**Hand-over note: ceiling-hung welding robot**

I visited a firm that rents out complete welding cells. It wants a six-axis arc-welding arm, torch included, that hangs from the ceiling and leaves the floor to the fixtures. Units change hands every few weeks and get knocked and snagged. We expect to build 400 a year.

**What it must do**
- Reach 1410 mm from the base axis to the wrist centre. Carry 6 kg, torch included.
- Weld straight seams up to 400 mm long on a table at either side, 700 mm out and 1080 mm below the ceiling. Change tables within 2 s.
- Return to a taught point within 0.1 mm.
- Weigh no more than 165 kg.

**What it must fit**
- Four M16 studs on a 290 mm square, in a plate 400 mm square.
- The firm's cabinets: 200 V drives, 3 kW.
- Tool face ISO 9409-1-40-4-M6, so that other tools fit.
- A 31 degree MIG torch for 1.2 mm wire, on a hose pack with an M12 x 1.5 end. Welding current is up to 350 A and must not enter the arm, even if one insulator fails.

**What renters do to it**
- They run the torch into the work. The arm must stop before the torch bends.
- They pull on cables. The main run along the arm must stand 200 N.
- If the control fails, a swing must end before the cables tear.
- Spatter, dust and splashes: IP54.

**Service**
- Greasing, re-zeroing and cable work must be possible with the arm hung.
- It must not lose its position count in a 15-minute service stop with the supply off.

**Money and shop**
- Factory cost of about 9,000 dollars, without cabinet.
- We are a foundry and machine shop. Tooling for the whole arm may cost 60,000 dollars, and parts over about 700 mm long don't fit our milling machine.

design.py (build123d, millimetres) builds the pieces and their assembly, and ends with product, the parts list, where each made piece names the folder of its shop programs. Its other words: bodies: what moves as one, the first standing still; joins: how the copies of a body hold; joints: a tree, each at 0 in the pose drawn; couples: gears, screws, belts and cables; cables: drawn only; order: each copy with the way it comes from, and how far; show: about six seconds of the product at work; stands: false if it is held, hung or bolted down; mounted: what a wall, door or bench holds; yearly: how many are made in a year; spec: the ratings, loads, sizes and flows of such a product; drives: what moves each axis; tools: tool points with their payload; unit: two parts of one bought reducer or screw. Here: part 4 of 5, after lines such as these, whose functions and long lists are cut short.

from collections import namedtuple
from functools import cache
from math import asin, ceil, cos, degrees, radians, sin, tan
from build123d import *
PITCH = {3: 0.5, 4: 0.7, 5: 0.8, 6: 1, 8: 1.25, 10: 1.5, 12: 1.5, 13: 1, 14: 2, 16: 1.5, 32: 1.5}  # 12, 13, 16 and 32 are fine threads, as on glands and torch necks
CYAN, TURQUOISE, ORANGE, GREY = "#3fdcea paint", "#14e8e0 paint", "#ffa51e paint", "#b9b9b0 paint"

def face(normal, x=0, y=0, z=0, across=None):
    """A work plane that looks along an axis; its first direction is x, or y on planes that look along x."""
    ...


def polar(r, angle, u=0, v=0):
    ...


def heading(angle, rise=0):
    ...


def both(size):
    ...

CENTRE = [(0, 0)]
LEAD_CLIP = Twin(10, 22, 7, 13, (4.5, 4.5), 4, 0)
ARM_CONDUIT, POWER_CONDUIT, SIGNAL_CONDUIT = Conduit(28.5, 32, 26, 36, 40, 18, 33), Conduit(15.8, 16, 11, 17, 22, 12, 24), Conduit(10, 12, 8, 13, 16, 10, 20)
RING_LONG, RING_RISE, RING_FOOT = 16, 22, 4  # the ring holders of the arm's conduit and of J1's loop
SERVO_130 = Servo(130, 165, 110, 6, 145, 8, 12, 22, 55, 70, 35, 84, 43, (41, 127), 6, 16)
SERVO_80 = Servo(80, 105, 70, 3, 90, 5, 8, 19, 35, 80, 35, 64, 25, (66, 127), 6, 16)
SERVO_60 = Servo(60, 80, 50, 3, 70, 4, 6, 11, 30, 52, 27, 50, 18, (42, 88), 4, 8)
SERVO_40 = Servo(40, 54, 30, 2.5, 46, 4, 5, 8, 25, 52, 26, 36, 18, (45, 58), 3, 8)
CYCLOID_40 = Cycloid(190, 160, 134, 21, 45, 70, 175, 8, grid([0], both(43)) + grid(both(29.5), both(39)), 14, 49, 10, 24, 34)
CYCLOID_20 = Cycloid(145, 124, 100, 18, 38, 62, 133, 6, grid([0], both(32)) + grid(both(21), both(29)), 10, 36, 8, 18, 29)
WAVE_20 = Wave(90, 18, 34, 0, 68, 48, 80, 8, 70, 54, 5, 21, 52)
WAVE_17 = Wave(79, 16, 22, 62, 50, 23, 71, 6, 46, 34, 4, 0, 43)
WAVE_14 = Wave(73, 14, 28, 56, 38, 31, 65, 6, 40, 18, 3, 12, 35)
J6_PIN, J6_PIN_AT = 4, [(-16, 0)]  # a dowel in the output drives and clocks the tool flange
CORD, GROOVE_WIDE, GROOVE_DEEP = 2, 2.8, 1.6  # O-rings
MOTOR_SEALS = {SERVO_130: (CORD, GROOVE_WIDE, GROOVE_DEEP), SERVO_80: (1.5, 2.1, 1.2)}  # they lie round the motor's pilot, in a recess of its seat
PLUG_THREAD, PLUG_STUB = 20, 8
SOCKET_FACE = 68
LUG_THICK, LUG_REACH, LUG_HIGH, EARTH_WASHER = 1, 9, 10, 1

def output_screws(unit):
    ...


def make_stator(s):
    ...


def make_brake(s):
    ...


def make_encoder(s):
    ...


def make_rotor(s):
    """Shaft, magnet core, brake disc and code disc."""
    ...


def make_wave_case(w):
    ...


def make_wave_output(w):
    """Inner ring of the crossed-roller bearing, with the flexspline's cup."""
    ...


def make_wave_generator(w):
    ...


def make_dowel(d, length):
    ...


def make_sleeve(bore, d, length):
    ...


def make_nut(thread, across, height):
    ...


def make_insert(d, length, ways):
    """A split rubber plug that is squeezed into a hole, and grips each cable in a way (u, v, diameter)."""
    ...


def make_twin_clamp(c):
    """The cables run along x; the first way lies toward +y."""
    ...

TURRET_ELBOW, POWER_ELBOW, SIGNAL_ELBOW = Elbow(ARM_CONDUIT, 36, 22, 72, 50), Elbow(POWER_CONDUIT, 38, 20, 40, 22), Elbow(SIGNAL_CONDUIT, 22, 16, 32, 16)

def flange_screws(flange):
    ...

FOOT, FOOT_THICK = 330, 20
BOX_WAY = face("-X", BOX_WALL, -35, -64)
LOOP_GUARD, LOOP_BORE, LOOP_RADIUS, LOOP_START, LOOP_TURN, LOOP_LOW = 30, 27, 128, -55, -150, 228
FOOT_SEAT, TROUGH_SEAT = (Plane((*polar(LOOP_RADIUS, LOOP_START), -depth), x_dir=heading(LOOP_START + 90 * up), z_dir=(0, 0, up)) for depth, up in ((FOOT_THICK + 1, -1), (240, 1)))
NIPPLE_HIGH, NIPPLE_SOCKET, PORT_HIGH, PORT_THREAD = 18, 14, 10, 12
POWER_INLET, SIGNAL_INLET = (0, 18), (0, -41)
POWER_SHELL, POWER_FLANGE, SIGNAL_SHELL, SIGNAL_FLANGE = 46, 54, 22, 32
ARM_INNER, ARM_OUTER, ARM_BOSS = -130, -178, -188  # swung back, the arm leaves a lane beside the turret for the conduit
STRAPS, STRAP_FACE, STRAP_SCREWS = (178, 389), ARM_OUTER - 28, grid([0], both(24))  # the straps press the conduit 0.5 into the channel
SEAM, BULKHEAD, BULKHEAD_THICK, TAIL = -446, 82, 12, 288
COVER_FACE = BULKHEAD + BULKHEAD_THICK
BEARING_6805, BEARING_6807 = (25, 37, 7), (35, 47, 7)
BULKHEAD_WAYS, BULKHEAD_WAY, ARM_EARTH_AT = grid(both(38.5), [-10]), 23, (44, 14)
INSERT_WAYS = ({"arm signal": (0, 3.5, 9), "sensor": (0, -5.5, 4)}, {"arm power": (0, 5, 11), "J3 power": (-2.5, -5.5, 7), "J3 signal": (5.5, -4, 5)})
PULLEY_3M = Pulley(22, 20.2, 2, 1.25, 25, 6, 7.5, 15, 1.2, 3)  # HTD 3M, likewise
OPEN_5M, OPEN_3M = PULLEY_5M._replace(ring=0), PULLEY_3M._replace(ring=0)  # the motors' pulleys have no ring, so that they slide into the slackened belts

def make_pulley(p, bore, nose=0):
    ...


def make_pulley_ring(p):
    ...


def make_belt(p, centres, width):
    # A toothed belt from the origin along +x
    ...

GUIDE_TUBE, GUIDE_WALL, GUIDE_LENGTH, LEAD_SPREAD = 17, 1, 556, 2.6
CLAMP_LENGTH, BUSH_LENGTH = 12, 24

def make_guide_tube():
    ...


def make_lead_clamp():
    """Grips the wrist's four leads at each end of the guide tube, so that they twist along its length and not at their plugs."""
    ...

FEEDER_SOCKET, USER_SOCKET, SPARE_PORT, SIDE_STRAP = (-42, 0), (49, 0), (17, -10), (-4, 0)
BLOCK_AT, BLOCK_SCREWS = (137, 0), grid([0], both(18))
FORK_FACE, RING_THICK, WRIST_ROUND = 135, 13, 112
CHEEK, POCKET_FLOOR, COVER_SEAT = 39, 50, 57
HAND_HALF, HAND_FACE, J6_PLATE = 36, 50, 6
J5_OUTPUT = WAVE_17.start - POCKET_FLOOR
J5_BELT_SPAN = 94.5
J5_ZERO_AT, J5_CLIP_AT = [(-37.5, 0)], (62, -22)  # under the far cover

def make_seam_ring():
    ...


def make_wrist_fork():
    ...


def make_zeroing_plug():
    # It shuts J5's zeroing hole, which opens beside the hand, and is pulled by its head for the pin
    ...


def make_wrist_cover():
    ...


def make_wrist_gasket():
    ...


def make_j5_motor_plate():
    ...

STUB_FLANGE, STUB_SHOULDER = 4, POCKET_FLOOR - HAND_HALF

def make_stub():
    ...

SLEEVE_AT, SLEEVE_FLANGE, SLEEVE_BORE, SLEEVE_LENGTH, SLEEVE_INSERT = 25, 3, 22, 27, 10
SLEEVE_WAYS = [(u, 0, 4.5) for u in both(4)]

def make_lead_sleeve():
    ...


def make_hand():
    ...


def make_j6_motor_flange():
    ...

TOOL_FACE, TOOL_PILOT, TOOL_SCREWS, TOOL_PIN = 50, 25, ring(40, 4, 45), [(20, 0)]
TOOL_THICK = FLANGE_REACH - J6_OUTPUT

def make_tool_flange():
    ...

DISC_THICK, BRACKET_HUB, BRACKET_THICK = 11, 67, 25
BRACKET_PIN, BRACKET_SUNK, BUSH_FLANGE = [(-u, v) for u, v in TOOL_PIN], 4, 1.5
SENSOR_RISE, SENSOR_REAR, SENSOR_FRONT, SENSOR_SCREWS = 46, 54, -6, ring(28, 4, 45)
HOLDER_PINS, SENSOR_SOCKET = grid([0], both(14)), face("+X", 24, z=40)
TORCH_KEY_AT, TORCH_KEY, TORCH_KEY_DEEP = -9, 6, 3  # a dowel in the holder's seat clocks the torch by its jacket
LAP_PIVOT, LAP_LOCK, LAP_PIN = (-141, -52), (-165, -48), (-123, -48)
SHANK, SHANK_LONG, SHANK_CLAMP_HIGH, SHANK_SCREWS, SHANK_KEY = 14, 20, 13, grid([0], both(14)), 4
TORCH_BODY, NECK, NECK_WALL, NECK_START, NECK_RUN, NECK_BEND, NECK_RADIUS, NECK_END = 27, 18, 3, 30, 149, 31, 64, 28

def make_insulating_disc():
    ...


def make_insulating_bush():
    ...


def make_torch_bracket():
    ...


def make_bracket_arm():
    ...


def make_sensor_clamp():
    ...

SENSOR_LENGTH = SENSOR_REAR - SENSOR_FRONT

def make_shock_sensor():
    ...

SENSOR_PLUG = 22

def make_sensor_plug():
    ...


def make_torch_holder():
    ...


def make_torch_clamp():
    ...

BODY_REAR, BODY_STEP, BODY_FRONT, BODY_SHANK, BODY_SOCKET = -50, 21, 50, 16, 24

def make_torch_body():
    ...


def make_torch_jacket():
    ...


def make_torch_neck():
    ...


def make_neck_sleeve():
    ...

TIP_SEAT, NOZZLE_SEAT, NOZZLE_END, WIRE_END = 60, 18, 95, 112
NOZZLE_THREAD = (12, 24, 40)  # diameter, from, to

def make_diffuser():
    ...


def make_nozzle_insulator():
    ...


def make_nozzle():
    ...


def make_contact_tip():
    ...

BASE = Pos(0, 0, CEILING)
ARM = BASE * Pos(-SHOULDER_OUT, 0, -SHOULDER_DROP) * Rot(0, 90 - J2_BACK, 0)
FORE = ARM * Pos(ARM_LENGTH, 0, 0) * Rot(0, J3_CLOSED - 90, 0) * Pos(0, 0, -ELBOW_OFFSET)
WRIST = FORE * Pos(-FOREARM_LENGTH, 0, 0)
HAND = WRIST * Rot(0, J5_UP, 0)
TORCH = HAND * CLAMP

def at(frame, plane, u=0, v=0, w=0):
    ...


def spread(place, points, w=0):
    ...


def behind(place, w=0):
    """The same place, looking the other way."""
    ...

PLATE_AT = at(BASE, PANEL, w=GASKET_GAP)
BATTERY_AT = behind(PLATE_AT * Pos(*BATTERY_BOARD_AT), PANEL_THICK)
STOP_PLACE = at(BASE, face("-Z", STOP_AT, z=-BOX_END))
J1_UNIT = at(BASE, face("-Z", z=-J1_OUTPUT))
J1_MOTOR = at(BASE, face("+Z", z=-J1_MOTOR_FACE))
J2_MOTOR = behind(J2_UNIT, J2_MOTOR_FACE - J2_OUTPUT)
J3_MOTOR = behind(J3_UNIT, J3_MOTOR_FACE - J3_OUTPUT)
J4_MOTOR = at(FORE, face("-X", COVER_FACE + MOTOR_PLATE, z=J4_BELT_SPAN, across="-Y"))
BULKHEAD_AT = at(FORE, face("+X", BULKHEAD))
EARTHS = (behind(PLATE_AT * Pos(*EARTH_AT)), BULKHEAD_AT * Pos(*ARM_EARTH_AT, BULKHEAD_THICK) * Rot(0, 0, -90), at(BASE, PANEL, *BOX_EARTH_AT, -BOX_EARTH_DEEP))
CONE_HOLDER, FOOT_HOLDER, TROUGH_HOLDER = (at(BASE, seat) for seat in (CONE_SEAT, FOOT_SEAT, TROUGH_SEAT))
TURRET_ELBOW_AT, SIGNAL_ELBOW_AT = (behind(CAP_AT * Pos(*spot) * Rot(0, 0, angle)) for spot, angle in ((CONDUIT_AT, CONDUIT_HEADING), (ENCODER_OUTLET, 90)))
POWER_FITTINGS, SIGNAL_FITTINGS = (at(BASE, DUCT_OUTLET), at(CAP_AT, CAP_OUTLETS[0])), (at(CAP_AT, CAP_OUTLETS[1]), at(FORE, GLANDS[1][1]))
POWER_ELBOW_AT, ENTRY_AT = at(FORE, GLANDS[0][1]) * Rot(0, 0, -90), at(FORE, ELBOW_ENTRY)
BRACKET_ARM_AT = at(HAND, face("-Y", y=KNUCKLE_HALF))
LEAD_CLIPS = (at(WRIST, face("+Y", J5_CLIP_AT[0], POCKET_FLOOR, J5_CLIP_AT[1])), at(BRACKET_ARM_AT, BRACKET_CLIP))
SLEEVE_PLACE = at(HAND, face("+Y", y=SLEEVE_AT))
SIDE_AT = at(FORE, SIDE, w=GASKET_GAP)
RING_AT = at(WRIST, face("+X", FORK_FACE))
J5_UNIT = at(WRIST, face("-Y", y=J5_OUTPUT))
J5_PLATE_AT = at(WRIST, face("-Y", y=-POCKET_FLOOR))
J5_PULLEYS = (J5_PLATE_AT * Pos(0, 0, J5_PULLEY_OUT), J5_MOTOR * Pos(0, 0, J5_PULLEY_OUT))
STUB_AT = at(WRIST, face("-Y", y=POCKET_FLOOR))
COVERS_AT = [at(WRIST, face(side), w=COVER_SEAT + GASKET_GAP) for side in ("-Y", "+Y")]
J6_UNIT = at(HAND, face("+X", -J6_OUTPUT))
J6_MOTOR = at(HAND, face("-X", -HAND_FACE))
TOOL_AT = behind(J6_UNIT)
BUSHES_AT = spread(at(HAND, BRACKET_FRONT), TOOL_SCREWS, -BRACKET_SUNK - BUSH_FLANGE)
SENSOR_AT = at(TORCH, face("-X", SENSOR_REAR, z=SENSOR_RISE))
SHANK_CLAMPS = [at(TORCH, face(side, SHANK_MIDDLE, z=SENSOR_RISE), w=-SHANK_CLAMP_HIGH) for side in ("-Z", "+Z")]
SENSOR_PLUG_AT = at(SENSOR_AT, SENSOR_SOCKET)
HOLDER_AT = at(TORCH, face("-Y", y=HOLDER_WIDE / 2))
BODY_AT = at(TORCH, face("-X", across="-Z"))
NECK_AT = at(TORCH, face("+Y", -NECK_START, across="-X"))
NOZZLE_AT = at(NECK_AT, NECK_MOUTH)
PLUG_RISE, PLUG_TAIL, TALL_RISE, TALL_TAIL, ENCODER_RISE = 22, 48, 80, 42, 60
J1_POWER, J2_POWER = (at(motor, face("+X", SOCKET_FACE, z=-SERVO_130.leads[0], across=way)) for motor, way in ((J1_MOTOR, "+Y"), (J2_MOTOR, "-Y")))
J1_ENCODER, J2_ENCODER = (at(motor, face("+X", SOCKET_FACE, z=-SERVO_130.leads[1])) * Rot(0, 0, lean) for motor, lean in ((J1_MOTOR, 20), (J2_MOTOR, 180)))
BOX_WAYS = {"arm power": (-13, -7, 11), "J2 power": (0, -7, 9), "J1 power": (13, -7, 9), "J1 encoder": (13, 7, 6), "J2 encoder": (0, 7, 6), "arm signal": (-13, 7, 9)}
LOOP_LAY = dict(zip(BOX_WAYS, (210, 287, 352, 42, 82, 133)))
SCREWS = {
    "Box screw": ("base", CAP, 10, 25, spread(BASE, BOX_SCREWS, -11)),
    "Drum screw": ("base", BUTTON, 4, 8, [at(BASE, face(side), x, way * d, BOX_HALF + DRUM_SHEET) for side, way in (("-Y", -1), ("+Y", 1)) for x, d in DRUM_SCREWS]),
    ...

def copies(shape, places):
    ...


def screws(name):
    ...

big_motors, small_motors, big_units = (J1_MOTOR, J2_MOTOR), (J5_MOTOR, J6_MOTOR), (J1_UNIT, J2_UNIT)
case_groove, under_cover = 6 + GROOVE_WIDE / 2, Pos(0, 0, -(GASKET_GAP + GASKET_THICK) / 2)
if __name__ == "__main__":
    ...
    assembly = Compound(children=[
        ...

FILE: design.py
        *copies(make_nut(5, 8, 4.7), spread(behind(SIDE_AT * Pos(*SIDE_STRAP)), STRAP_SCREWS)),  # Strap nut
        RING_AT * make_seam_ring(),  # Seam ring-1
        RING_AT * Pos(0, 0, 3) * make_guide_tube(),  # Guide tube-1
        *copies(make_lead_clamp(), (RING_AT * Pos(0, 0, 16), BULKHEAD_AT * Pos(0, 0, BEARING_6805[2] + BUSH_LENGTH - CLAMP_LENGTH))),  # Cable clamp
        WRIST * make_wrist_fork(),  # Wrist fork-1
        at(WRIST, face("+Y", y=POCKET_FLOOR), *J5_ZERO_AT[0]) * make_zeroing_plug(),  # Zeroing plug-1
        J5_UNIT * make_wave_case(WAVE_17),  # J5 circular spline-1
        at(HAND, face("-Y", y=J5_OUTPUT)) * make_wave_output(WAVE_17),  # J5 flexspline-1
        J5_UNIT * make_wave_generator(WAVE_17),  # J5 wave generator-1
        J5_PLATE_AT * make_j5_motor_plate(),  # J5 motor plate-1
        *copies(make_stator(SERVO_40), small_motors),  # Wrist stator
        *copies(make_rotor(SERVO_40), small_motors),  # Wrist rotor
        *copies(make_brake(SERVO_40), small_motors),  # Wrist brake
        *copies(make_encoder(SERVO_40), small_motors),  # Wrist encoder
        J5_PULLEYS[0] * make_pulley(PULLEY_3M, SERVO_40.shaft),  # J5 input pulley-1
        J5_PULLEYS[1] * make_pulley(OPEN_3M, SERVO_40.shaft),  # J5 motor pulley-1
        J5_PULLEYS[0] * Pos(0, 0, PULLEY_3M.hub_length + PULLEY_3M.width) * make_pulley_ring(PULLEY_3M),  # J5 pulley ring-1
        J5_PULLEYS[0] * Pos(0, 0, PULLEY_3M.hub_length + 0.75) * make_belt(PULLEY_3M, J5_BELT_SPAN, 6),  # J5 belt-1
        STUB_AT * make_stub(),  # Stub-1
        STUB_AT * Pos(0, 0, STUB_SHOULDER) * make_sleeve(BEARING_6807[0], 39, BEARING_6807[2]),  # J5 bearing inner ring-1
        STUB_AT * Pos(0, 0, STUB_SHOULDER) * make_sleeve(39.1, *BEARING_6807[1:]),  # J5 bearing outer ring-1
        SLEEVE_PLACE * make_lead_sleeve(),  # Lead sleeve-1
        SLEEVE_PLACE * Pos(0, 0, SLEEVE_LENGTH - SLEEVE_INSERT) * make_insert(SLEEVE_BORE, SLEEVE_INSERT, SLEEVE_WAYS),  # Sleeve insert-1
        *copies(make_twin_clamp(LEAD_CLIP), LEAD_CLIPS),  # Lead clip
        *copies(make_wrist_gasket(), [p * under_cover for p in COVERS_AT]),  # Wrist gasket
        *copies(make_wrist_cover(), COVERS_AT),  # Wrist cover
        HAND * make_hand(),  # Tilting body-1
        J6_MOTOR * make_j6_motor_flange(),  # J6 motor flange-1
        J6_UNIT * make_wave_case(WAVE_14),  # J6 circular spline-1
        J6_UNIT * make_wave_output(WAVE_14),  # J6 flexspline-1
        J6_UNIT * make_wave_generator(WAVE_14),  # J6 wave generator-1
        TOOL_AT * make_tool_flange(),  # Tool flange-1
        TOOL_AT * Pos(*J6_PIN_AT[0], -4.5) * make_dowel(J6_PIN, 10),  # J6 dowel-1
        *copies(make_dowel(6, 12), (TOOL_AT * Pos(*TOOL_PIN[0], TOOL_THICK - 6.5), TOOL_AT * Pos(*BRACKET_PIN[0], TOOL_THICK + DISC_THICK - 5.5))),  # Tool dowel
        TOOL_AT * Pos(0, 0, TOOL_THICK) * make_insulating_disc(),  # Insulating disc-1
        HAND * make_torch_bracket(),  # Torch bracket-1
        *copies(make_insulating_bush(), BUSHES_AT),  # Insulating bush
        BRACKET_ARM_AT * make_bracket_arm(),  # Bracket arm-1
        at(HAND, face("-Y"), *LAP_PIN, -8) * make_dowel(5, 16),  # Lap dowel-1
        *copies(make_sensor_clamp(), SHANK_CLAMPS),  # Sensor clamp
        SHANK_CLAMPS[0] * Pos(0, 0, -7.5) * make_dowel(SHANK_KEY, 16),  # Sensor key-1
        *copies(make_dowel(4, 12), spread(SENSOR_AT, HOLDER_PINS, SENSOR_LENGTH - 5)),  # Sensor pin
        SENSOR_AT * make_shock_sensor(),  # Shock sensor-1
        SENSOR_PLUG_AT * make_sensor_plug(),  # Sensor plug-1
        TORCH * Pos(TORCH_KEY_AT, 0, TORCH_BODY / 2 - TORCH_KEY_DEEP + 0.3) * make_dowel(TORCH_KEY, 12),  # Torch key-1
        HOLDER_AT * make_torch_holder(),  # Torch holder-1
        HOLDER_AT * make_torch_clamp(),  # Torch clamp-1
        BODY_AT * make_torch_body(),  # Torch body-1
        BODY_AT * make_torch_jacket(),  # Torch jacket-1
        NECK_AT * make_torch_neck(),  # Torch neck-1
        NECK_AT * make_neck_sleeve(),  # Neck sleeve-1
        NOZZLE_AT * make_diffuser(),  # Gas diffuser-1
        NOZZLE_AT * make_nozzle_insulator(),  # Nozzle insulator-1
        NOZZLE_AT * Pos(0, 0, TIP_SEAT) * make_contact_tip(),  # Contact tip-1
        NOZZLE_AT * make_nozzle(),  # Nozzle-1
        *screws("Box screw"),  # Box screw
        *screws("Drum screw"),  # Drum screw
        *screws("Stop screw"),  # Stop screw
        *screws("Plate screw"),  # Plate screw
        *screws("Inlet screw"),  # Inlet screw
        *screws("Earth screw"),  # Earth screw
        *screws("Box earth screw"),  # Box earth screw
        *screws("Arm earth screw"),  # Arm earth screw
        *screws("Battery board screw"),  # Battery board screw
        *screws("J1 carrier screw"),  # J1 carrier screw
        *screws("J1 outlet plug"),  # J1 outlet plug
        *screws("J1 case screw"),  # J1 case screw
        *screws("J1 motor screw"),  # J1 motor screw
        *screws("J1 gear screw"),  # J1 gear screw
        *screws("J1 inlet plug"),  # J1 inlet plug
        *screws("Stop post screw"),  # Stop post screw
        *screws("J2 vent plug"),  # J2 vent plug
        *screws("Skirt screw"),  # Skirt screw
        *screws("Cap screw"),  # Cap screw
        *screws("J2 case screw"),  # J2 case screw
        *screws("J2 motor screw"),  # J2 motor screw
        *screws("J2 gear screw"),  # J2 gear screw
        *screws("J2 carrier screw"),  # J2 carrier screw
        *screws("J2 grease plug"),  # J2 grease plug
        *screws("J3 carrier screw"),  # J3 carrier screw
        *screws("J3 grease plug"),  # J3 grease plug
        *screws("Strap screw"),  # Strap screw
        *screws("J3 case screw"),  # J3 case screw
        *screws("J3 motor screw"),  # J3 motor screw
        *screws("J3 gear screw"),  # J3 gear screw
        *screws("J3 vent plug"),  # J3 vent plug
        *screws("Fixture plug"),  # Fixture plug
        *screws("J4 case screw"),  # J4 case screw
        *screws("Mark screw"),  # Mark screw
        *screws("Bulkhead screw"),  # Bulkhead screw
        *screws("J4 motor screw"),  # J4 motor screw
        *screws("J4 plate screw"),  # J4 plate screw
        *screws("J4 shaft set screw"),  # J4 shaft set screw
        *screws("J4 motor set screw"),  # J4 motor set screw
        *screws("Shelf screw"),  # Shelf screw
        *screws("Arm board screw"),  # Arm board screw
        *screws("Block screw"),  # Block screw
        *screws("Tie rod stud"),  # Tie rod stud
        *screws("Rear cover screw"),  # Rear cover screw
        *screws("Side panel screw"),  # Side panel screw
        *screws("Socket screw"),  # Socket screw
        *screws("Panel strap screw"),  # Panel strap screw
        *screws("J4 output screw"),  # J4 output screw
        *screws("Fork screw"),  # Fork screw
        *screws("J5 case screw"),  # J5 case screw
        *screws("J5 motor screw"),  # J5 motor screw
        *screws("J5 plate screw"),  # J5 plate screw
        *screws("J5 input set screw"),  # J5 input set screw
        *screws("J5 motor set screw"),  # J5 motor set screw
        *screws("Stub screw"),  # Stub screw
        *screws("Wrist cover screw"),  # Wrist cover screw
        *screws("J5 output screw"),  # J5 output screw
        *screws("J6 motor screw"),  # J6 motor screw
        *screws("J6 case screw"),  # J6 case screw
        *screws("J6 output screw"),  # J6 output screw
        *screws("Bracket screw"),  # Bracket screw
        *screws("Sensor screw"),  # Sensor screw
        *screws("Holder screw"),  # Holder screw
        *screws("Clamp screw"),  # Clamp screw
        *screws("Foot holder screw"),  # Foot holder screw
        *screws("Turret holder screw"),  # Turret holder screw
        *screws("Pivot screw"),  # Pivot screw
        *screws("Lock screw"),  # Lock screw
        *screws("Guard screw"),  # Guard screw
        *screws("Belt port plug"),  # Belt port plug
        *screws("Wrist clip screw"),  # Wrist clip screw
        *screws("J6 generator screw"),  # J6 generator screw
        *screws("J6 grease plug"),  # J6 grease plug
        *screws("Bracket clip screw"),  # Bracket clip screw
    ])


# ---------------------------------------------------------------- harness
def via(body, frame, *points):
    return [(body, (frame * Pos(*p)).position) for p in points]


def hung(body, *points):
    """Points given by x, y and their depth under the ceiling."""
    return via(body, BASE, *[(x, y, -d) for x, y, d in points])


def drawn(d, marks, finish="black rubber"):
    """A cable or conduit through its marks: (body, point, direction)."""
    kept = [m for m, following in zip(marks, marks[1:]) if (m[1] - following[1]).length > 1.5] + marks[-1:]
    return {"d": d, "finish": finish, "through": [[body, [round(v, 2) for v in p], [round(v, 4) for v in way]] for body, p, way in kept]}


def cornered(d, points):
    """Marks along a polyline, each corner rounded as widely as its two legs allow."""
    spots = [p for _, p in points]
    ways = [(b - a).normalized() for a, b in zip(spots, spots[1:])]
    needs = [0, *[tan(radians(a.get_angle(b)) / 2) + 1e-6 for a, b in zip(ways, ways[1:])], 0]
    room = [(b - a).length / (m + n) for a, b, m, n in zip(spots, spots[1:], needs, needs[1:])]
    marks = [(points[0][0], spots[0], ways[0])]
    for k in range(1, len(spots) - 1):
        reach = needs[k] * min(room[k - 1], room[k], 3.2 * d if needs[k] > 0.45 else 20 * d)
        marks += [(points[k][0], spots[k] - ways[k - 1] * reach, ways[k - 1]), (points[k][0], spots[k] + ways[k] * reach, ways[k])]
    return marks + [(points[-1][0], spots[-1], ways[-1])]


def cable(d, points, finish="black rubber"):
    return drawn(d, cornered(d, points), finish)


def straight(body, frame, start, stop):
    (_, a), (_, b) = via(body, frame, start, stop)
    return [(body, p, (b - a).normalized()) for p in (a, b)]


def joined(*runs):
    """Runs of marks, with a smooth curve from each to the next through the points that stand between them."""
    marks = runs[0]
    for points, following in zip(runs[1::2], runs[2::2]):
        known = [marks[-1], *points, following[0]]
        path = Edge.make_spline([m[1] for m in known], tangents=[known[0][2], known[-1][2]], scale=False)
        count = ceil(path.length / 35)
        spots = [(path @ (k / count), path % (k / count)) for k in range(1, count)]
        marks = marks + [(min(known, key=lambda m: (m[1] - p).length)[0], p, way) for p, way in spots] + following
    return marks


def inside(marks, side, u, v=0, twist=0):
    """A cable at (u, v) from the middle of its conduit; u starts out toward side, and turns by twist on the way."""
    found = []
    for k, (body, p, way) in enumerate(marks):
        side = (side - way * side.dot(way)).normalized()
        found.append((body, p + (side * u + way.cross(side) * v).rotate(Axis((0, 0, 0), way), twist * k / (len(marks) - 1)), way))
    return found


def backward(marks):
    return [(body, p, -way) for body, p, way in marks[::-1]]


def in_fitting(body, place, c, start=None):
    """Outward through a straight fitting: a conduit from its socket's floor, a cable from start."""
    return straight(body, place, (0, 0, c.length - c.socket if start is None else start), (0, 0, c.length))


def in_socket(body, place, e):
    return straight(body, place, (e.tail - e.conduit.socket, 0, e.rise), (e.tail, 0, e.rise))


def in_elbow(body, place, e, d, side=0, start=-PLUG_STUB):
    return cornered(d, via(body, place, (0, side, start), (0, side, e.rise), (e.tail, side, e.rise)))


def into_plug(plug, rise, tail):
    return straight("turret", plug, (tail, 0, rise), (tail - 4, 0, rise))


def round_pedestal(body, angle, depth, turning, sinking=0):
    way = heading(angle + 90) * turning - Vector(0, 0, sinking)
    return (*hung(body, (*polar(LOOP_RADIUS, angle), depth))[0], way.normalized())


def rolling_loop():
    """J1's loop lies in a spring steel coil guard: along the foot, down in a half turn 185 high that rolls at half J1's speed, and back along the turret's trough."""
    top, legs = FOOT_THICK + 1 + RING_RISE, range(LOOP_START - 4, LOOP_TURN, -23)
    r = (LOOP_LOW - top) / 2
    bend = [round_pedestal("base" if a < 90 else "turret", LOOP_TURN - degrees(r * sin(radians(a)) / LOOP_RADIUS), top + r - r * cos(radians(a)), -cos(radians(a)), sin(radians(a))) for a in range(0, 181, 20)]
    held = -TROUGH_SEAT.origin.Z - RING_RISE
    return ([round_pedestal("base", a, top, -1) for a in (LOOP_START + 4, *legs)] + bend
            + [round_pedestal("turret", a, depth, 1) for a, depth in ((LOOP_TURN + 30, LOOP_LOW), (LOOP_START - 4, held), (LOOP_START + 4, held))])


# In the box each cable lies in a service loop, so that the connector plate comes off far enough to wire it and change the cell; the earth lead is still slack then.
SERVICE_LOOPS = {
    "arm power": [(191, 23, 90), (196, 65, 75), (224, 73, 54), (247, 50, 41)],
    "J2 power": [(186, 37, 99), (184, 67, 77), (203, 66, 46), (213, -5, 41)],
    "J1 power": [(183, 56, 103), (176, 81, 84), (188, 79, 46), (200, -8, 49)],
    "J1 encoder": [(192, 39, 151), (178, 57, 132), (174, 59, 81), (201, 21, 70)],
    "J2 encoder": [(210, 21, 128), (189, 38, 120), (173, 52, 67), (201, 15, 51)],
    "arm signal": [(196, 15, 140), (172, 39, 106), (186, 35, 71), (207, -23, 65)],
    "earth": [(277, -81, 80), (249, -76, 62), (235, -58, 79)],
}


def through_base(name):
    """From an inlet round its service loop, and through the box's wall and J1's loop, as far as the turret's duct."""
    u, v, d = BOX_WAYS[name]
    inlet = [(u, POWER_INLET[1], w) for w in (-28, -32)] if v < 0 else [(u / 2.5, SIGNAL_INLET[1] + 6 - abs(u) * 0.7, w) for w in (-20, -24)]
    box = joined(straight("base", PLATE_AT, *inlet), hung("base", *SERVICE_LOOPS[name]), straight("base", at(BASE, BOX_WAY), (u, v, -12), (u, v, 2)))
    return joined(box, [], inside(J1_LOOP, -heading(LOOP_START), *polar((LOOP_BORE - d) / 2, LOOP_LAY[name])))


def under_strap(x):
    return straight("lower arm", ARM, *[(x + along, (ARM_OUTER + STRAP_FACE) / 2, 0) for along in both(9)])


J1_LOOP = rolling_loop()
# One conduit carries the arm's two trunks: from the elbow under the duct to the holder on the cone; in a free loop of 500 over the J2 hub; under both straps in the arm's channel;
# and in a free loop of 540 over the J3 hub to the forearm. At the ends of J2's and J3's ranges the loops bend to radius 70; the conduit is rated for 60 in motion.
ARM_RUN = joined(in_socket("turret", TURRET_ELBOW_AT, TURRET_ELBOW), hung("turret", (45, -100.5, 372), (0, -113, 339.5)),
                 straight("turret", CONE_HOLDER, *[(x, 0, RING_RISE) for x in both(RING_LONG / 2)]),
                 hung("turret", (-102, -177, 264), (-163, -210, 265), (-212, -230, 311), (-222, -230, 380)) + hung("lower arm", (-196, -215, 444), (-151, -200, 498)),
                 under_strap(STRAPS[0]) + under_strap(STRAPS[1]),
                 via("lower arm", FORE, (-62, -211, 244), (-22, -258, 198)) + via("forearm", FORE, (-12, -290, 132), (-33, -285, 59), (-71, -241, 13), (-105, -171, 9)),
                 backward(in_fitting("forearm", ENTRY_AT, ARM_CONDUIT)))
# The motors' leads have conduits of their own, each between two points of one link.
LEAD_RUNS = {
    "J1 power": joined(in_fitting("turret", POWER_FITTINGS[0], POWER_CONDUIT), hung("turret", (99, 152, 286), (95, 170, 344), (91, 122, 388)), into_plug(J1_POWER, PLUG_RISE, PLUG_TAIL)),
    "J2 power": joined(in_fitting("turret", POWER_FITTINGS[1], POWER_CONDUIT), hung("turret", (100, 128, 312), (45, 148, 306), (-65, 125, 280)), into_plug(J2_POWER, TALL_RISE, TALL_TAIL)),
    "J1 encoder": joined(in_socket("turret", SIGNAL_ELBOW_AT, SIGNAL_ELBOW), hung("turret", (128, 92, 381), (128, 104, 411), (128, 83, 440)), into_plug(J1_ENCODER, ENCODER_RISE, PLUG_TAIL)),
    "J2 encoder": joined(in_fitting("turret", SIGNAL_FITTINGS[0], SIGNAL_CONDUIT), hung("turret", (100, 124, 334), (45, 154, 326), (-65, 178, 298)), into_plug(J2_ENCODER, ENCODER_RISE, PLUG_TAIL)),
    "J3 power": joined(in_socket("forearm", POWER_ELBOW_AT, POWER_ELBOW), [], straight("forearm", J3_MOTOR, (50, 0, -SERVO_80.leads[0]), (47, 0, -SERVO_80.leads[0]))),
    "J3 signal": joined(in_fitting("forearm", SIGNAL_FITTINGS[1], SIGNAL_CONDUIT), via("forearm", FORE, (-20, 134, 22)), straight("forearm", J3_MOTOR, (50, 0, -SERVO_80.leads[1]), (47, 0, -SERVO_80.leads[1]))),
}


def turret_lead(name, duct, outlet):
    """Through the base, by some points in the duct to its outlet, and along its conduit."""
    return drawn(BOX_WAYS[name][2], joined(through_base(name), hung("turret", *duct), outlet) + LEAD_RUNS[name][2:])


def trunk(name, side, duct, forearm):
    """Through the base and the duct; side from the middle of the elbow and the arm's conduit; and on through the forearm."""
    d = BOX_WAYS[name][2]
    run = inside(ARM_RUN[1:], Plane(TURRET_ELBOW_AT).y_dir, side, twist=-68)  # the trunks enter the forearm one above the other
    return drawn(d, joined(through_base(name), hung("turret", *duct), in_elbow("turret", TURRET_ELBOW_AT, TURRET_ELBOW, d, side)) + run + cornered(d, [run[-1][:2], *forearm]))


def clamped(body, place, c, way, before, after):
    """Straight through the first or second way of a twin clamp, from x = before to x = after."""
    ends = both(c.long / 2)[::1 if after > before else -1]
    return via(body, place, *[(x, (0.5 - way) * c.apart, c.high / 2) for x in (before, *ends, after)])


def rear(*points):
    return via("forearm", FORE, *points)


def through_j4(side, level):
    """Along the guide tube, where half a metre of lead takes J4's twist."""
    y, z = side * LEAD_SPREAD, level * LEAD_SPREAD
    return via("wrist", WRIST, (FORK_FACE - 1, y, z), (FORK_FACE + 60, y, z)) + rear((60, y, z), (114, y, z), (124, y, z))


def through_bulkhead(name):
    (y, z), (u, v, _) = next((centre, ways[name]) for centre, ways in zip(BULKHEAD_WAYS, INSERT_WAYS) if name in ways)
    return rear(*[(x, y + u, z + v) for x in (BULKHEAD - 18, BULKHEAD, COVER_FACE, COVER_FACE + 20)])


def from_hand(way, level, x, y):
    """From the J6 motor through the sleeve's insert, which turns with the hand; then a loose coil under the far cover, which winds and unwinds with J5; then the clip, and on past the J5 motor."""
    u, start, bend = SLEEVE_WAYS[way][0], 180 * way, 14
    curl = [polar(bend / cos(radians(22.5)), start - a, *polar(bend * 2 ** 0.5, start, u)) for a in (112.5, 67.5, 22.5)]
    coil = [polar(31 + (a - start) / 95, a) for a in range(start + 15, 286 + 360 * way, 30)]
    return (via("hand", HAND, (SERVO_40.leads[way] - HAND_FACE, 22, 0), (u, 38, 0), (u, SLEEVE_AT + SLEEVE_LENGTH, 0), (u, level, 0), *[(p, level, q) for p, q in curl])
            + via("wrist", WRIST, *[(p, level, q) for p, q in coil])
            + clamped("wrist", LEAD_CLIPS[0], LEAD_CLIP, way, -18, 12) + via("wrist", WRIST, (x, 55, -26), (x, y, -26), (119, y, -23)))


def spiral_cord(start, stop, y, d, turns):
    """Beside the forearm, from x = start to stop."""
    steps, r = 8 * turns, d / 2 / cos(radians(22.5))
    return rear((start - 12, y - 16, 6 - r), *[(start + (stop - start) * k / steps, *polar(r, 45 * k - 90, y, 0)) for k in range(steps + 1)], (stop + 12, y + 16, 6 - r))


BLOCK_FACE, HEADER_TOP = COVER_FACE + BLOCK_AT[0] - 12, -23
ARM_HEADERS = {"trunk": (184, -12), "J3": (184, 14), "J4": (166, 14), "J5": (148, 14), "J6": (148, -14), "sensor": (134, -6), "user": (162, -20)}


def down_to(header, z):
    return [(*ARM_HEADERS[header], z), (*ARM_HEADERS[header], HEADER_TOP)]

# Supply, all from the cabinet, which holds the mains breaker, the six current-limiting drives, a fuse for each low-voltage rail,
# and the two-channel stop circuit that removes the drives' torque and the brakes' 24 V:
#   motor phases, 200 V AC, by the power inlet: J1 and J2 8 A (24 A peak) on 2.5 mm2 to their plugs; J3 4.5 A (13 A) on 1 mm2, J4 1.6 A (5 A),
#     J5 and J6 1 A (3 A) on 0.5 mm2, in the arm's power trunk to the power block and on from there; each cable has an earth core, to its motor's frame and so to the link that carries it.
#   brakes, 24 V DC, 3 A in all: J1 and J2 0.9 A each in their power cables; J3 to J6 1.3 A by the signal inlet and the arm's signal trunk to the arm board, and on with each motor's signal lead.
#     Each coil has a return of its own to a switch in the cabinet, so one axis can be freed alone, and a 33 V suppressor, so it closes in about 25 ms.
#   encoders, 5 V DC, 0.6 A in all, and a serial pair each, by the signal inlet: J1 and J2 direct, J3 to J6 by the arm board.
#   turn counts, 3.6 V, 0.4 mA, from the lithium cell on the battery board, through its fuse and blocking diode, to the signal inlet's battery pins;
#     a 1 F capacitor keeps them for 20 minutes while the cell is changed with the supply off.
#   the wire feeder's socket, 42 V DC, 4 A from the welding set, by spare cores of the power trunk and the power block.
#   earth, by the power inlet to lugs on the connector plate and in the box, and by the trunk's earth core to a lug on the bulkhead.
#   the shock sensor's contact, 24 V, 10 mA, by a plug, a spiral cord (1050 of lead, of which J4 and J6 together wind on 420 at most) and the arm board to the cabinet's stop input; the user socket's lines likewise.
# The signal inlet's contacts: 1 to 28 as on the arm board's trunk header, 29 to 32 the serial pairs of J1 and J2, 33 and 34 their 5 V and 0 V, 35 to 37 the three cables' screens.
# The welding current (350 A, under 80 V), wire and gas come by the welding set's own hose pack, which is not part of the robot.
# Only its liner, which guides the wire to the tip, and the wire's end are drawn: the last two cables.
CABLES = [
    drawn(LOOP_GUARD, J1_LOOP, "steel"),
    drawn(ARM_CONDUIT.d, ARM_RUN, "grey plastic"),
    *[drawn((POWER_CONDUIT if "power" in name else SIGNAL_CONDUIT).d, run, "grey plastic") for name, run in LEAD_RUNS.items()],
    turret_lead("J1 power", [(108, -45, 223), (113, 10, 232), (103, 52, 262)], in_fitting("turret", POWER_FITTINGS[0], POWER_CONDUIT, -PLUG_STUB)),
    turret_lead("J2 power", [(103, -58, 233), (118, -5, 260), (118, 23, 300)], in_fitting("turret", POWER_FITTINGS[1], POWER_CONDUIT, -14)),
    turret_lead("J1 encoder", [(114, -50, 212), (130, 10, 232), (129, 35, 290)], in_elbow("turret", SIGNAL_ELBOW_AT, SIGNAL_ELBOW, 6)),
    turret_lead("J2 encoder", [(116, -60, 212), (130, -5, 250), (122, 12, 310)], in_fitting("turret", SIGNAL_FITTINGS[0], SIGNAL_CONDUIT, -14)),
    trunk("arm power", 4.5, [(116, -68, 232), (133, -20, 280)],
          via("forearm", ENTRY_AT, (0, 4.5, -84)) + rear((-8, 34, 20), (28, 36, 16)) + through_bulkhead("arm power") + rear((185, 7, -3), (BLOCK_FACE, 7, -3))),
    trunk("arm signal", -5.5, [(122, -64, 219), (143, -23, 268)],
          via("forearm", ENTRY_AT, (0, -5.5, -34)) + rear((-50, -32, 14)) + through_bulkhead("arm signal") + rear((145, -14, 2), *down_to("trunk", 6))),
    drawn(7, backward(LEAD_RUNS["J3 power"][2:]) + cornered(7, via("forearm", POWER_ELBOW_AT, (POWER_ELBOW.tail, 0, POWER_ELBOW.rise), (0, 0, POWER_ELBOW.rise), (0, 0, -31))
                                                            + through_bulkhead("J3 power") + rear((185, 9, -14), (BLOCK_FACE, 9, -14)))),
    drawn(5, backward(LEAD_RUNS["J3 signal"][1:]) + cornered(5, via("forearm", SIGNAL_FITTINGS[1], (0, 0, SIGNAL_CONDUIT.length), (0, 0, -25)) + rear((20, 42, -14))
                                                             + through_bulkhead("J3 signal") + rear((160, 22, 0), *down_to("J3", -5)))),
    cable(4.5, via("forearm", J4_MOTOR, (33, 0, -47), (34, 0, -60)) + rear((172, -39, 48), (172, -39, -6), (190, -9, -6), (BLOCK_FACE, -9, -6))),
    cable(4.5, via("forearm", J4_MOTOR, (33, 0, -93), (33, 0, -115)) + rear((210, -8, 18), *down_to("J4", 12))),
    cable(4.5, via("wrist", WRIST, (98, -5, 22.6), (119, -4, 22.6)) + through_j4(-1, 1) + rear((190, -2, -12), (BLOCK_FACE, -2, -12))),
    cable(4.5, via("wrist", WRIST, (98, 8, 22.6), (119, 6, 22.6)) + through_j4(1, 1) + rear(*down_to("J5", 4))),
    cable(4.5, from_hand(0, 66, 92, -3) + through_j4(-1, -1) + rear((190, 1, -19), (BLOCK_FACE, 1, -19))),
    cable(4.5, from_hand(1, 71.5, 99, 3) + through_j4(1, -1) + rear(*down_to("J6", -5))),
    cable(4, via("tool", SENSOR_PLUG_AT, (0, 0, SENSOR_PLUG - 2), (0, 0, SENSOR_PLUG + 16)) + via("tool", HAND, (-119, 46, -120)) + clamped("tool", LEAD_CLIPS[1], LEAD_CLIP, 0, -24, 17)
          + via("tool", HAND, (-116, 95, -15)) + spiral_cord(-580, -250, 107, 26, 12) + rear((-190, 118, 0), (-190, 32, 0), (-150, 22, -26), (-100, -22, -28))
          + through_bulkhead("sensor") + rear((124, -18, -8), *down_to("sensor", -8))),
    cable(5, rear(*down_to("user", -6)[::-1], (200, -24, -4), (237, -24, 0), (237, -52, 0))),
    cable(3, via("base", PLATE_AT, (42, -28, -17), (42, -28, -42), (4, -44, -42), (4, -44, -20)), "red rubber"),
    cable(4, via("base", EARTHS[0], (LUG_REACH, 0, LUG_HIGH), (LUG_REACH, 0, 50)) + via("base", PLATE_AT, (-8, 30, -50), (-8, 30, -28)), "green rubber"),
    drawn(4, joined(straight("base", EARTHS[2], (LUG_REACH, 0, LUG_HIGH), (LUG_REACH, 0, LUG_HIGH + 4)), hung("base", *SERVICE_LOOPS["earth"]),
                    straight("base", PLATE_AT, (-10, 7, -32), (-10, 7, -28))), "green rubber"),
    cable(4, via("forearm", EARTHS[1], (LUG_REACH, 0, LUG_HIGH), (LUG_REACH, 0, 50)) + rear((190, 11, -22), (BLOCK_FACE, 11, -22)), "green rubber"),
    cable(4.5, via("forearm", SIDE_AT, (*FEEDER_SOCKET, -11), (*FEEDER_SOCKET, -32)) + rear((192, -10, -16), (BLOCK_FACE, -10, -16))),
    cable(4, via("tool", BODY_AT, (0, 0, BODY_REAR), (0, 0, 60)) + via("tool", NECK_AT, *[(NECK_RUN + NECK_RADIUS * tan(radians(NECK_BEND / 2)) - back, 0, 0) for back in (18, 0)])
          + via("tool", NOZZLE_AT, (0, 0, -NECK_END), (0, 0, TIP_SEAT - 8.5)), "steel"),
    cable(1.2, via("tool", NOZZLE_AT, (0, 0, TIP_SEAT - 8.5), (0, 0, NOZZLE_END), (0, 0, WIRE_END)), "copper"),
]

# ---------------------------------------------------------------- product
IRON, CAST_ALLOY, ALLOY, SHEET_ALLOY = "ductile iron", "aluminium A356", "aluminium 6061-T6", "aluminium 5052-H32"  # the foundry ages its A356 to T6
STEEL, MILD, STAINLESS = "steel C45", "mild steel S235", "stainless steel 304"
MADE = {
    "Base": (IRON, CYAN), "Connector box": (CAST_ALLOY, CYAN), "Drum cover": (STAINLESS, "stainless steel"), "Drum rim": (STAINLESS, "stainless steel"), "Stop block": (MILD, "zinc steel"),
    "Connector plate": (SHEET_ALLOY, CYAN), "Battery board": ("FR4", "green plastic"), "Turret": (IRON, CYAN), "Skirt": (STAINLESS, "stainless steel"),
    "Duct cap": (ALLOY, CYAN), "J2 motor flange": (ALLOY, CYAN), "Lower arm": (CAST_ALLOY, CYAN), "Cable strap": (MILD, "#d0d0c8 paint"),
    "Forearm": (CAST_ALLOY, TURQUOISE), "J3 motor flange": (ALLOY, TURQUOISE), "Mark plate": (SHEET_ALLOY, TURQUOISE), "J4 shaft": (STEEL, "blackened steel"),
    "J4 shaft pulley": (ALLOY, "aluminium"), "J4 motor pulley": (ALLOY, "aluminium"), "J4 pulley ring": (ALLOY, "aluminium"), "Bulkhead": (ALLOY, TURQUOISE),
    "Tube bush": ("acetal (POM)", "white plastic"), "J4 motor plate": (MILD, "zinc steel"), "Board shelf": (MILD, "zinc steel"), "Arm board": ("FR4", "green plastic"),
    "Tie rod": (ALLOY, "aluminium"), "Rear cover": (CAST_ALLOY, TURQUOISE), "Side panel": (SHEET_ALLOY, TURQUOISE), "Seam ring": (STEEL, "nickel"),
    "Guide tube": (STAINLESS, "stainless steel"), "Wrist fork": (CAST_ALLOY, CYAN), "J5 motor plate": (MILD, "zinc steel"), "J5 input pulley": (ALLOY, "aluminium"),
    "J5 pulley ring": (ALLOY, "aluminium"), "Stub": (STEEL, "blackened steel"), "Wrist gasket": ("rubber NBR", "black rubber"), "Wrist cover": (CAST_ALLOY, CYAN),
    "Tilting body": (CAST_ALLOY, CYAN), "J6 motor flange": (ALLOY, "aluminium"), "Tool flange": ("alloy steel 42CrMo4", "nickel"),
    "Insulating disc": ("phenolic laminate", "#d6d6cc plastic"), "Torch bracket": (CAST_ALLOY, ORANGE), "Torch holder": (ALLOY, ORANGE), "Torch clamp": (ALLOY, ORANGE),
    "Torch body": ("brass C360", "brass"), "Torch jacket": ("phenolic laminate", ORANGE), "Torch neck": ("copper", "copper"), "Gas diffuser": ("brass C360", "brass"),
    "J5 motor pulley": (ALLOY, "aluminium"), **{f"{place} gasket": ("rubber NBR", "black rubber") for place in ("Plate", "Rear", "Side")},
    "Belt guard": ("PA12", "dark grey plastic"), "Shaft guard": ("PVC", "dark grey plastic"), "Lead sleeve": ("acetal (POM)", "white plastic"),
    "Bracket arm": (ALLOY, ORANGE), "Sensor clamp": (ALLOY, ORANGE),
}


def thread(male, d, place, start, stop):
    return {"male": male, "d": d, "pitch": PITCH.get(d, 1.5), "from": [round(v, 2) for v in (place * Pos(0, 0, start)).position], "to": [round(v, 2) for v in (place * Pos(0, 0, stop)).position]}


def tapped(d, points, start, stop):
    return [thread(False, d, Pos(u, v), start, stop) for u, v in points]


def bought(name, grams, finish="steel", threads=(), material="steel"):
    return {"bought": name, "grams": grams, "finish": finish, "material": material, **({"threads": list(threads)} if threads else {})}


def servo(label, s, rating, grams):
    name = f"AC servo motor {s.frame} frame 200 V {rating} (5000 at most), with shaft oil seal, 24 V spring brake and 17-bit multi-turn encoder"
    sockets = [[thread(False, PLUG_THREAD, face("+X", SOCKET_FACE, z=-z).location, 0, -PLUG_STUB - 1)] if s is SERVO_130 else [] for z in s.leads]
    return {f"{label} stator": bought(name, grams[0], GREY, sockets[0]),
            f"{label} rotor": bought(name, grams[1], threads=tapped(s.tap, CENTRE, s.reach, s.reach - s.tap_depth)),
            f"{label} brake": bought(name, grams[2], GREY), f"{label} encoder": bought(name, grams[3], GREY, sockets[1], "aluminium")}


def strain_wave(label, w, name, grams):
    return {f"{label} circular spline": bought(name, grams[0]), f"{label} wave generator": bought(name, grams[2]),
            f"{label} flexspline": bought(name, grams[1], threads=tapped(w.bolt, output_screws(w), 0, w.bolt + 6 if w.bolt != 4 else 9.5))}


def plug(name, grams, d=PLUG_THREAD, finish=GREY):
    return bought(name, grams, finish, [thread(True, d, Pos(), 0, -PLUG_STUB)], "aluminium")


def fitting(kind, c, grams, finish=GREY):
    return plug(f"{kind} conduit fitting M{c.thread} x 1.5 for corrugated conduit {c.d}, with strain relief, IP66", grams, c.thread, finish)


RV_40, RV_20 = (f"two-stage cycloidal reducer RV-{size}E, 121:1, with main bearings, lip seal and input gear" for size in (40, 20))
NOZZLE = "screw-on MIG gas nozzle M12 x 1.5, copper, with rolled-in glass-silicone insulator"
BOUGHT = {
    **servo("Main", SERVO_130, "1.5 kW 4.8 N m 3000 rpm", (4300, 1900, 1500, 400)), **servo("J3", SERVO_80, "750 W 2.4 N m 3000 rpm", (1600, 700, 650, 150)),
    **servo("J4", SERVO_60, "200 W 0.64 N m 3000 rpm", (700, 250, 330, 70)), **servo("Wrist", SERVO_40, "100 W 0.32 N m 3000 rpm", (300, 90, 150, 40)),
    "Size 40 case": bought(RV_40, 3300), "Size 40 carrier": bought(RV_40, 6000, threads=tapped(14, CYCLOID_40.bolts, 0, 24)),
    "J1 input gear": bought(RV_40, 520), "J2 input gear": bought(RV_40, 350),
    "Size 20 case": bought(RV_20, 1700), "Size 20 carrier": bought(RV_20, 3000, threads=tapped(10, CYCLOID_20.bolts, 0, 20)), "J3 input gear": bought(RV_20, 170),
    **strain_wave("J4", WAVE_20, "hollow strain wave reducer size 20, 80:1, with crossed-roller bearing", (600, 500, 190)),
    **strain_wave("J5", WAVE_17, "flat strain wave reducer size 17, 80:1, with crossed-roller bearing and input shaft", (260, 170, 70)),
    **strain_wave("J6", WAVE_14, "high-torque strain wave reducer size 14, 50:1, with crossed-roller bearing", (290, 160, 60)),
    **{name: {"bought": f"ORING {bore}x{CORD}"} for name, bore in (("Size 40 case seal", 156.5), ("Size 40 output seal", 125), ("Size 20 case seal", 120.5), ("Size 20 output seal", 91))},
    **{name: {"bought": f"ORING {s.pilot}x{MOTOR_SEALS[s][0]}"} for name, s in (("Main motor seal", SERVO_130), ("J3 motor seal", SERVO_80))},
    **{name: {"bought": f"ISO2338 {size}"} for name, size in (("Size 40 dowel", "10x24"), ("Size 20 dowel", "8x24"), ("Bulkhead dowel", "5x16"), ("Tool dowel", "6x12"), ("Sensor pin", "4x12"),
                                                                 ("Box dowel", "10x24"), ("Stop dowel", "12x24"), ("J6 dowel", "4x10"), ("Torch key", "6x12"),
                                                                 ("Lap dowel", "5x16"), ("Sensor key", "4x16"))},
    **{f"J4 bearing {part} ring": {"bought": "BEARING 6805"} for part in ("inner", "outer")},
    **{f"J5 bearing {part} ring": bought("sealed ball bearing 6807, 35 x 47 x 7", 15) for part in ("inner", "outer")},
    "Strap nut": {"bought": "ISO4032 M5"}, "Earth washer": bought("toothed lock washer DIN 6797 A 4.3", 0.3), "Block nut": {"bought": "CLINCH M4"},
    "Earth lug": bought("angled ring terminal M4 for a 2.5 mm2 earth wire", 1.5, "nickel", material="copper"),
    "Size 40 washer": bought("hardened washer 15 x 28 x 4, 300 HV", 14, "blackened steel"), "Size 20 washer": bought("hardened washer 10.5 x 20 x 3, 300 HV", 5, "blackened steel"),
    "Grease nipple": bought("straight push-in fitting M10 for tube 8", 14, "nickel", [thread(True, 10, Pos(), 0, -10)], "brass"),
    "Grease port": bought("push-in port fitting M12 x 1.5 for tube 8, tapped M8", 16, "nickel", [thread(True, 12, Pos(), 0, -PORT_THREAD), *tapped(8, CENTRE, PORT_HIGH, 0)], "brass"),
    "Grease tube": {**bought("polyamide tube 8 x 6, 270 long", 6, "white plastic", material="PA12"), "flexible": True},
    "Skirt wiper": bought("self-adhesive soft felt strip 7 x 8, bevelled, 505 long", 5, "dark grey plastic", material="felt"),
    "Conduit holder": bought("ring holder with snap-on half and locking rib, for conduit 28.5 and one M5 screw", 9, "grey plastic", material="PA6"),
    "Loop holder": bought("ring holder with snap-on half and locking rib, for a cable guard 30 and one M5 screw", 9, "black plastic", material="PA6"),
    "Lead clip": bought("split twin cable clip, ways 4.5, for one M4 screw", 2, "black plastic", material="PA6"),
    "Signal insert": bought("split rubber cable insert 23, two ways", 5, "black rubber", material="rubber"),
    "Power insert": bought("split rubber cable insert 23, three ways", 4, "black rubber", material="rubber"),
    "Sleeve insert": bought("split rubber cable insert 22, two ways", 4, "black rubber", material="rubber"),
    "Sensor plug": bought("straight metal screw plug M8, keyed, 3 contacts", 14, "nickel", [thread(True, 8, Pos(), 0, -PLUG_STUB)], "brass"),
    "Battery standoff": {"bought": "STANDOFF M3x12"}, "Shelf standoff": {"bought": "STANDOFF M3x8"},
    "Signal gland": {"bought": "GLAND M12"}, "Spare gland": {"bought": "GLAND M12"},
    "Gland nut": bought("gland locknut M12 x 1.5", 3, "nickel", tapped(12, CENTRE, 0, 4.5), "brass"),
    "Power inlet": bought("sealed round flange connector with panel gasket, 36 contacts, 500 V 25 A", 190, GREY, tapped(3, flange_screws(POWER_FLANGE), 0, -4), "aluminium"),
    "Signal inlet": bought("sealed round flange connector with panel gasket, 37 contacts, 60 V 2 A", 45, GREY, tapped(3, flange_screws(SIGNAL_FLANGE), 0, -4), "aluminium"),
    "J1 power plug": plug("angled motor plug, keyed, 9 contacts, 500 V 25 A", 130), "J2 power plug": plug("tall angled motor plug with tie bar, keyed, 9 contacts, 500 V 25 A", 210),
    "Encoder plug": plug("angled encoder plug, keyed, 10 contacts", 110),
    "Conduit elbow": fitting("swivelling 90 degree", ARM_CONDUIT, 190), "Elbow gland": fitting("straight", ARM_CONDUIT, 55, TURQUOISE),
    "Power gland": fitting("swivelling 90 degree", POWER_CONDUIT, 28), "Power fitting": fitting("straight", POWER_CONDUIT, 14),
    "Signal elbow": fitting("swivelling 90 degree", SIGNAL_CONDUIT, 12), "Signal fitting": fitting("straight", SIGNAL_CONDUIT, 7),
    "Drain plug": plug("drain plug M12 x 1.5 with splash labyrinth, IP54", 5, 12),
    "Stop buffer": bought("polyurethane sleeve 20 x 32 x 26, 90 Shore A", 16, "#f4ecd0 plastic", material="TPU"), "Stop spacer": bought("hardened spacer 14.5 x 21 x 12", 17),
    "Box grommet": bought("split cable grommet 46, six ways", 15, "black rubber", material="rubber"),
    "Window plug": bought("oval rubber blanking grommet 100 x 52 for a wall of 6", 16, "black rubber", material="rubber"),
    "Blanking plug": bought("blanking plug 6 for a cable gland", 1, "black rubber", material="rubber"),
    "Zeroing plug": bought("rubber blanking plug with pull head, for a hole of 4", 0.4, "black rubber", material="rubber"),
    "Insulating bush": bought("insulating shoulder bush M6, 8 x 19, laminate", 1, "#d6d6cc plastic", material="phenolic laminate"),
    "Neck sleeve": bought("silicone insulating sleeve 17 x 0.7, for 250 C", 10, "#ffa51e plastic", material="silicone"),
    "Nozzle": bought(NOZZLE, 70, "#ffa51e plastic", material="copper"),
    "Nozzle insulator": bought(NOZZLE, 12, "#ffa51e plastic", tapped(NOZZLE_THREAD[0], CENTRE, *NOZZLE_THREAD[1:]), "glass"),
    "Cable clamp": bought("split rubber cable clamp insert 15, four ways", 2, "black rubber", material="rubber"),
    "J4 lip seal": bought("radial shaft seal 70 x 90 x 7 NBR", 25, "black rubber", material="rubber NBR"),
    "J4 belt": bought("toothed belt HTD 240-5M-9", 9, "black rubber", material="rubber"), "J5 belt": bought("toothed belt HTD 255-3M-6", 4, "black rubber", material="rubber"),
    "Power block": bought("plug-in terminal block, 16 ways, 400 V 16 A", 60, "dark grey plastic", material="PA6"),
    "Feeder socket": bought("sunk square flange socket for the wire feeder's side-entry plug, with gasket and cap", 50, TURQUOISE, material="aluminium"),
    "User socket": bought("sunk, sealed square flange socket for a side-entry plug, with gasket, 9 contacts, 24 V 2 A", 25, "dark grey paint", material="aluminium"),
    "Shock sensor": bought("torch shock sensor that gives way at 10 N m, with shank 14 and 24 V break contact", 335, ORANGE,
                           [*tapped(4, SENSOR_SCREWS, SENSOR_LENGTH, SENSOR_LENGTH - 10), thread(False, 8, SENSOR_SOCKET.location, 0, -PLUG_STUB - 1)], "aluminium"),
    "Contact tip": bought("MIG contact tip M6 for 1.2 mm wire", 14, "copper", [thread(True, 6, Pos(), 0, -8)], "copper"),
    **{name: {"bought": f"{standard} M{d}x{length}", "finish": "blackened steel"} for name, (_, standard, d, length, _) in SCREWS.items()},
}


def one(*pieces, number=1):
    return [f"{piece}-{number}" for piece in pieces]


def several(piece, count):
    return [f"{piece}-{k + 1}" for k in range(count)]


def motor_parts(label, number=1):
    return one(f"{label} stator", f"{label} brake", f"{label} encoder", number=number)


BODIES = {
    "base": one("Base", "Connector box", "Drum cover", "Drum rim", "Stop block", "Connector plate", "Power inlet", "Signal inlet", "Battery board", "Size 40 carrier", "Size 40 output seal", "Size 40 dowel",
                "Box grommet", "Plate gasket", "Earth lug", "Earth washer", "Stop dowel", "Grease nipple", "Grease tube", "Grease port", "Loop holder") + one("Earth lug", "Earth washer", number=3)
    + several("Battery standoff", 4) + several("Size 40 washer", 6) + several("Box dowel", 2),
    "turret": one("Turret", "Stop spacer", "Stop buffer", "Duct cap", "Conduit elbow", "J1 power plug", "J2 power plug", "J2 motor flange", "Conduit holder",
                  "Signal elbow", "Signal fitting", "Drain plug") + one("Loop holder", number=2)
    + motor_parts("Main") + motor_parts("Main", 2) + [c for piece in ("Size 40 case", "Size 40 case seal", "Main motor seal", "Encoder plug", "Power fitting", "Skirt", "Skirt wiper") for c in several(piece, 2)],
    "lower arm": one("Lower arm", "Size 20 carrier", "Size 20 output seal", "Size 20 dowel") + one("Size 40 carrier", "Size 40 output seal", "Size 40 dowel", number=2) + several("Cable strap", 2)
    + several("Window plug", 2) + several("Size 40 washer", 12)[6:] + several("Size 20 washer", 6),
    "forearm": one("Forearm", "Size 20 case", "Size 20 case seal", "J3 motor flange", "J3 motor seal", "Elbow gland", "Power gland", "Mark plate", "J4 circular spline", "J4 lip seal", "J4 belt",
                   "Bulkhead", "J4 bearing outer ring", "Tube bush", "J4 motor plate", "Board shelf", "Arm board", "Power block", "Rear cover", "Side panel", "Feeder socket", "User socket",
                   "Spare gland", "Blanking plug", "Gland nut", "Panel strap", "Rear gasket", "Side gasket", "Belt guard", "Shaft guard", "Signal insert", "Power insert", "Signal gland")
    + motor_parts("J3") + motor_parts("J4") + several("Shelf standoff", 4)
    + [c for piece in ("Bulkhead dowel", "Tie rod", "Strap nut", "Block nut") for c in several(piece, 2)] + one("Earth lug", "Earth washer", "Cable clamp", "Signal fitting", number=2),
    "wrist": one("Wrist fork", "Seam ring", "Guide tube", "Cable clamp", "J4 flexspline", "J5 circular spline", "J5 motor plate", "J5 belt", "Stub", "J5 bearing inner ring", "Lead clip") + motor_parts("Wrist")
    + one("Zeroing plug") + several("Wrist gasket", 2) + several("Wrist cover", 2),
    "hand": one("Tilting body", "J5 flexspline", "J5 bearing outer ring", "J6 motor flange", "J6 circular spline", "Lead sleeve", "Sleeve insert") + motor_parts("Wrist", 2),
    "tool": one("J6 flexspline", "Tool flange", "Insulating disc", "Torch bracket", "J6 dowel", "Shock sensor", "Sensor plug", "Torch key", "Torch holder", "Torch clamp", "Torch body", "Torch neck",
                "Torch jacket", "Neck sleeve", "Gas diffuser", "Nozzle insulator", "Contact tip", "Nozzle") + several("Tool dowel", 2) + several("Insulating bush", 4)
    + one("Bracket arm", "Lap dowel", "Sensor key") + several("Sensor clamp", 2) + several("Sensor pin", 2) + one("Lead clip", number=2),
    "J1 rotor": one("Main rotor", "J1 input gear"), "J2 rotor": ["Main rotor-2", "J2 input gear-1"], "J3 rotor": one("J3 rotor", "J3 input gear"),
    "J4 shaft": one("J4 shaft", "J4 wave generator", "J4 shaft pulley", "J4 pulley ring", "J4 bearing inner ring"), "J4 rotor": one("J4 rotor", "J4 motor pulley"),
    "J5 input": one("J5 wave generator", "J5 input pulley", "J5 pulley ring"), "J5 rotor": one("Wrist rotor", "J5 motor pulley"), "J6 rotor": ["Wrist rotor-2", "J6 wave generator-1"],
}
for screw_name, (screw_body, *_, screw_places) in SCREWS.items():
    BODIES[screw_body] += several(screw_name, len(screw_places))


def origin(place):
    return [round(v, 3) for v in place.position]


def outward(place):
    return [round(v, 6) for v in Plane(place).z_dir]


def hinge(name, on, moves, place, limits=None):
    return {"name": name, "type": "hinge", "on": on, "moves": moves, "at": origin(place), "axis": outward(place), **({"range": limits} if limits else {})}


def put(pieces, place, travel):
    """Pieces that come in against the place's z."""
    return {"put": [pieces] if isinstance(pieces, str) else pieces, "from": outward(place), "travel": travel}


def drive(name, travel=0):
    *_, length, places = SCREWS[name]
    ways = {}
    for copy, place in zip(several(name, len(places)), places):
        ways.setdefault(tuple(round(v, 3) + 0 for v in outward(place)), (place, []))[1].append(copy)
    return [put(group, place, travel or length + 10) for place, group in ways.values()]


def first(*pieces):
    return {"put": list(pieces)}


def fit_pulley(pulley, flange, place):
    return [put(pulley, place, 40), put(flange, place, 15)]


def servo_unit(label, number=1):
    return motor_parts(label, number) + one(f"{label} rotor", number=number)


def wave_unit(label):
    return one(f"{label} circular spline", f"{label} flexspline", f"{label} wave generator")


def sealed(group, unit, seals):
    """A bought unit with its O-rings laid in their grooves."""
    return {"group": group, "steps": [first(*unit), *[put(seal, place, 40) for seal, place in seals]]}


FORWARD, BACKWARD = at(FORE, face("-X")), at(FORE, face("+X"))
NEAR, FAR = at(BASE, face("-Y")), at(BASE, face("+Y"))
ORDER = [
    sealed("J1 reducer", one("Size 40 case", "Size 40 carrier", "J1 input gear"), [("Size 40 case seal-1", J1_UNIT), ("Size 40 output seal-1", BASE)]),
    sealed("J2 reducer", ["Size 40 case-2", "Size 40 carrier-2", "J2 input gear-1"], [("Size 40 case seal-2", FAR), ("Size 40 output seal-2", NEAR)]),
    sealed("J3 reducer", one("Size 20 case", "Size 20 carrier", "J3 input gear"), [("Size 20 case seal-1", FAR), ("Size 20 output seal-1", NEAR)]),
    sealed("J1 motor", servo_unit("Main"), [("Main motor seal-1", J1_MOTOR)]),
    sealed("J2 motor", servo_unit("Main", 2), [("Main motor seal-2", J2_MOTOR)]),
    sealed("J3 motor", servo_unit("J3"), [("J3 motor seal-1", J3_MOTOR)]),
    {"group": "box", "steps": [first("Connector box-1"), put("Box grommet-1", at(BASE, BOX_WAY), 55), put(several("Box dowel", 2), BASE, 20), put("Stop dowel-1", STOP_PLACE, 20),
                               put("Earth washer-3", EARTHS[2], 10), put("Earth lug-3", EARTHS[2], 10), *drive("Box earth screw", 70)]},
    {"group": "lower arm", "steps": [first("Lower arm-1"), put(several("Window plug", 2), FAR, 15)]},
    {"group": "turret", "steps": [
        first("Turret-1"), put("@J1 reducer", BASE, 140), *drive("J1 case screw"), put("@J1 motor", J1_UNIT, 180), *drive("J1 motor screw", 150), *drive("J1 gear screw", 130),
        put("@J2 reducer", FAR, 130), put("J2 motor flange-1", FAR, 80), *drive("J2 case screw", 110), put("@J2 motor", FAR, 70), *drive("J2 motor screw", 150), *drive("J2 gear screw", 80),
        *drive("J1 inlet plug"), put("Stop spacer-1", BASE, 20), *drive("Stop post screw"), put("Stop buffer-1", BASE, 30),
        put("Conduit holder-1", CONE_HOLDER, 15), put("Loop holder-2", BASE, 60), *drive("Turret holder screw", 70),
        *drive("J2 vent plug", 150), put("Duct cap-1", J1_UNIT, 200), *drive("Cap screw"),
        put("Drain plug-1", J1_UNIT, 20), put(one("Signal elbow", "Conduit elbow"), J1_UNIT, 20), put([*several("Power fitting", 2), "Signal fitting-1"], FAR, 20),
        put("J2 power plug-1", J2_POWER, 20), put("Encoder plug-2", J2_ENCODER, 20), put("J1 power plug-1", J1_POWER, 9), put("Encoder plug-1", J1_ENCODER, 20)]},
    *[{"group": f"{side} skirt", "steps": [first(f"Skirt-{k}"), put(f"Skirt wiper-{k}", BASE, 60)]} for k, side in ((1, "far"), (2, "near"))],
    {"group": "connector plate", "steps": [
        first("Connector plate-1"), put(several("Battery standoff", 4), PLATE_AT, 20), put(one("Power inlet", "Signal inlet"), BATTERY_AT, 40), *drive("Inlet screw"),
        put("Earth washer-1", EARTHS[0], 10), put("Earth lug-1", EARTHS[0], 10), *drive("Earth screw"),
        put("Battery board-1", BATTERY_AT, 20), *drive("Battery board screw")]},
    # A sleeve on its inner ring presses the rear bearing onto the shaft, flush with the shaft's end.
    {"group": "J4 shaft", "steps": [first("J4 shaft-1"), *fit_pulley("J4 shaft pulley-1", "J4 pulley ring-1", BACKWARD), *drive("J4 shaft set screw"),
                                    put(one("J4 bearing inner ring", "J4 bearing outer ring"), BACKWARD, 15)]},
    {"group": "J4 motor", "steps": [first(*servo_unit("J4")), put("J4 motor plate-1", J4_MOTOR, 40), *drive("J4 motor screw", 100),
                                    put("J4 motor pulley-1", J4_MOTOR, 40), *drive("J4 motor set screw")]},
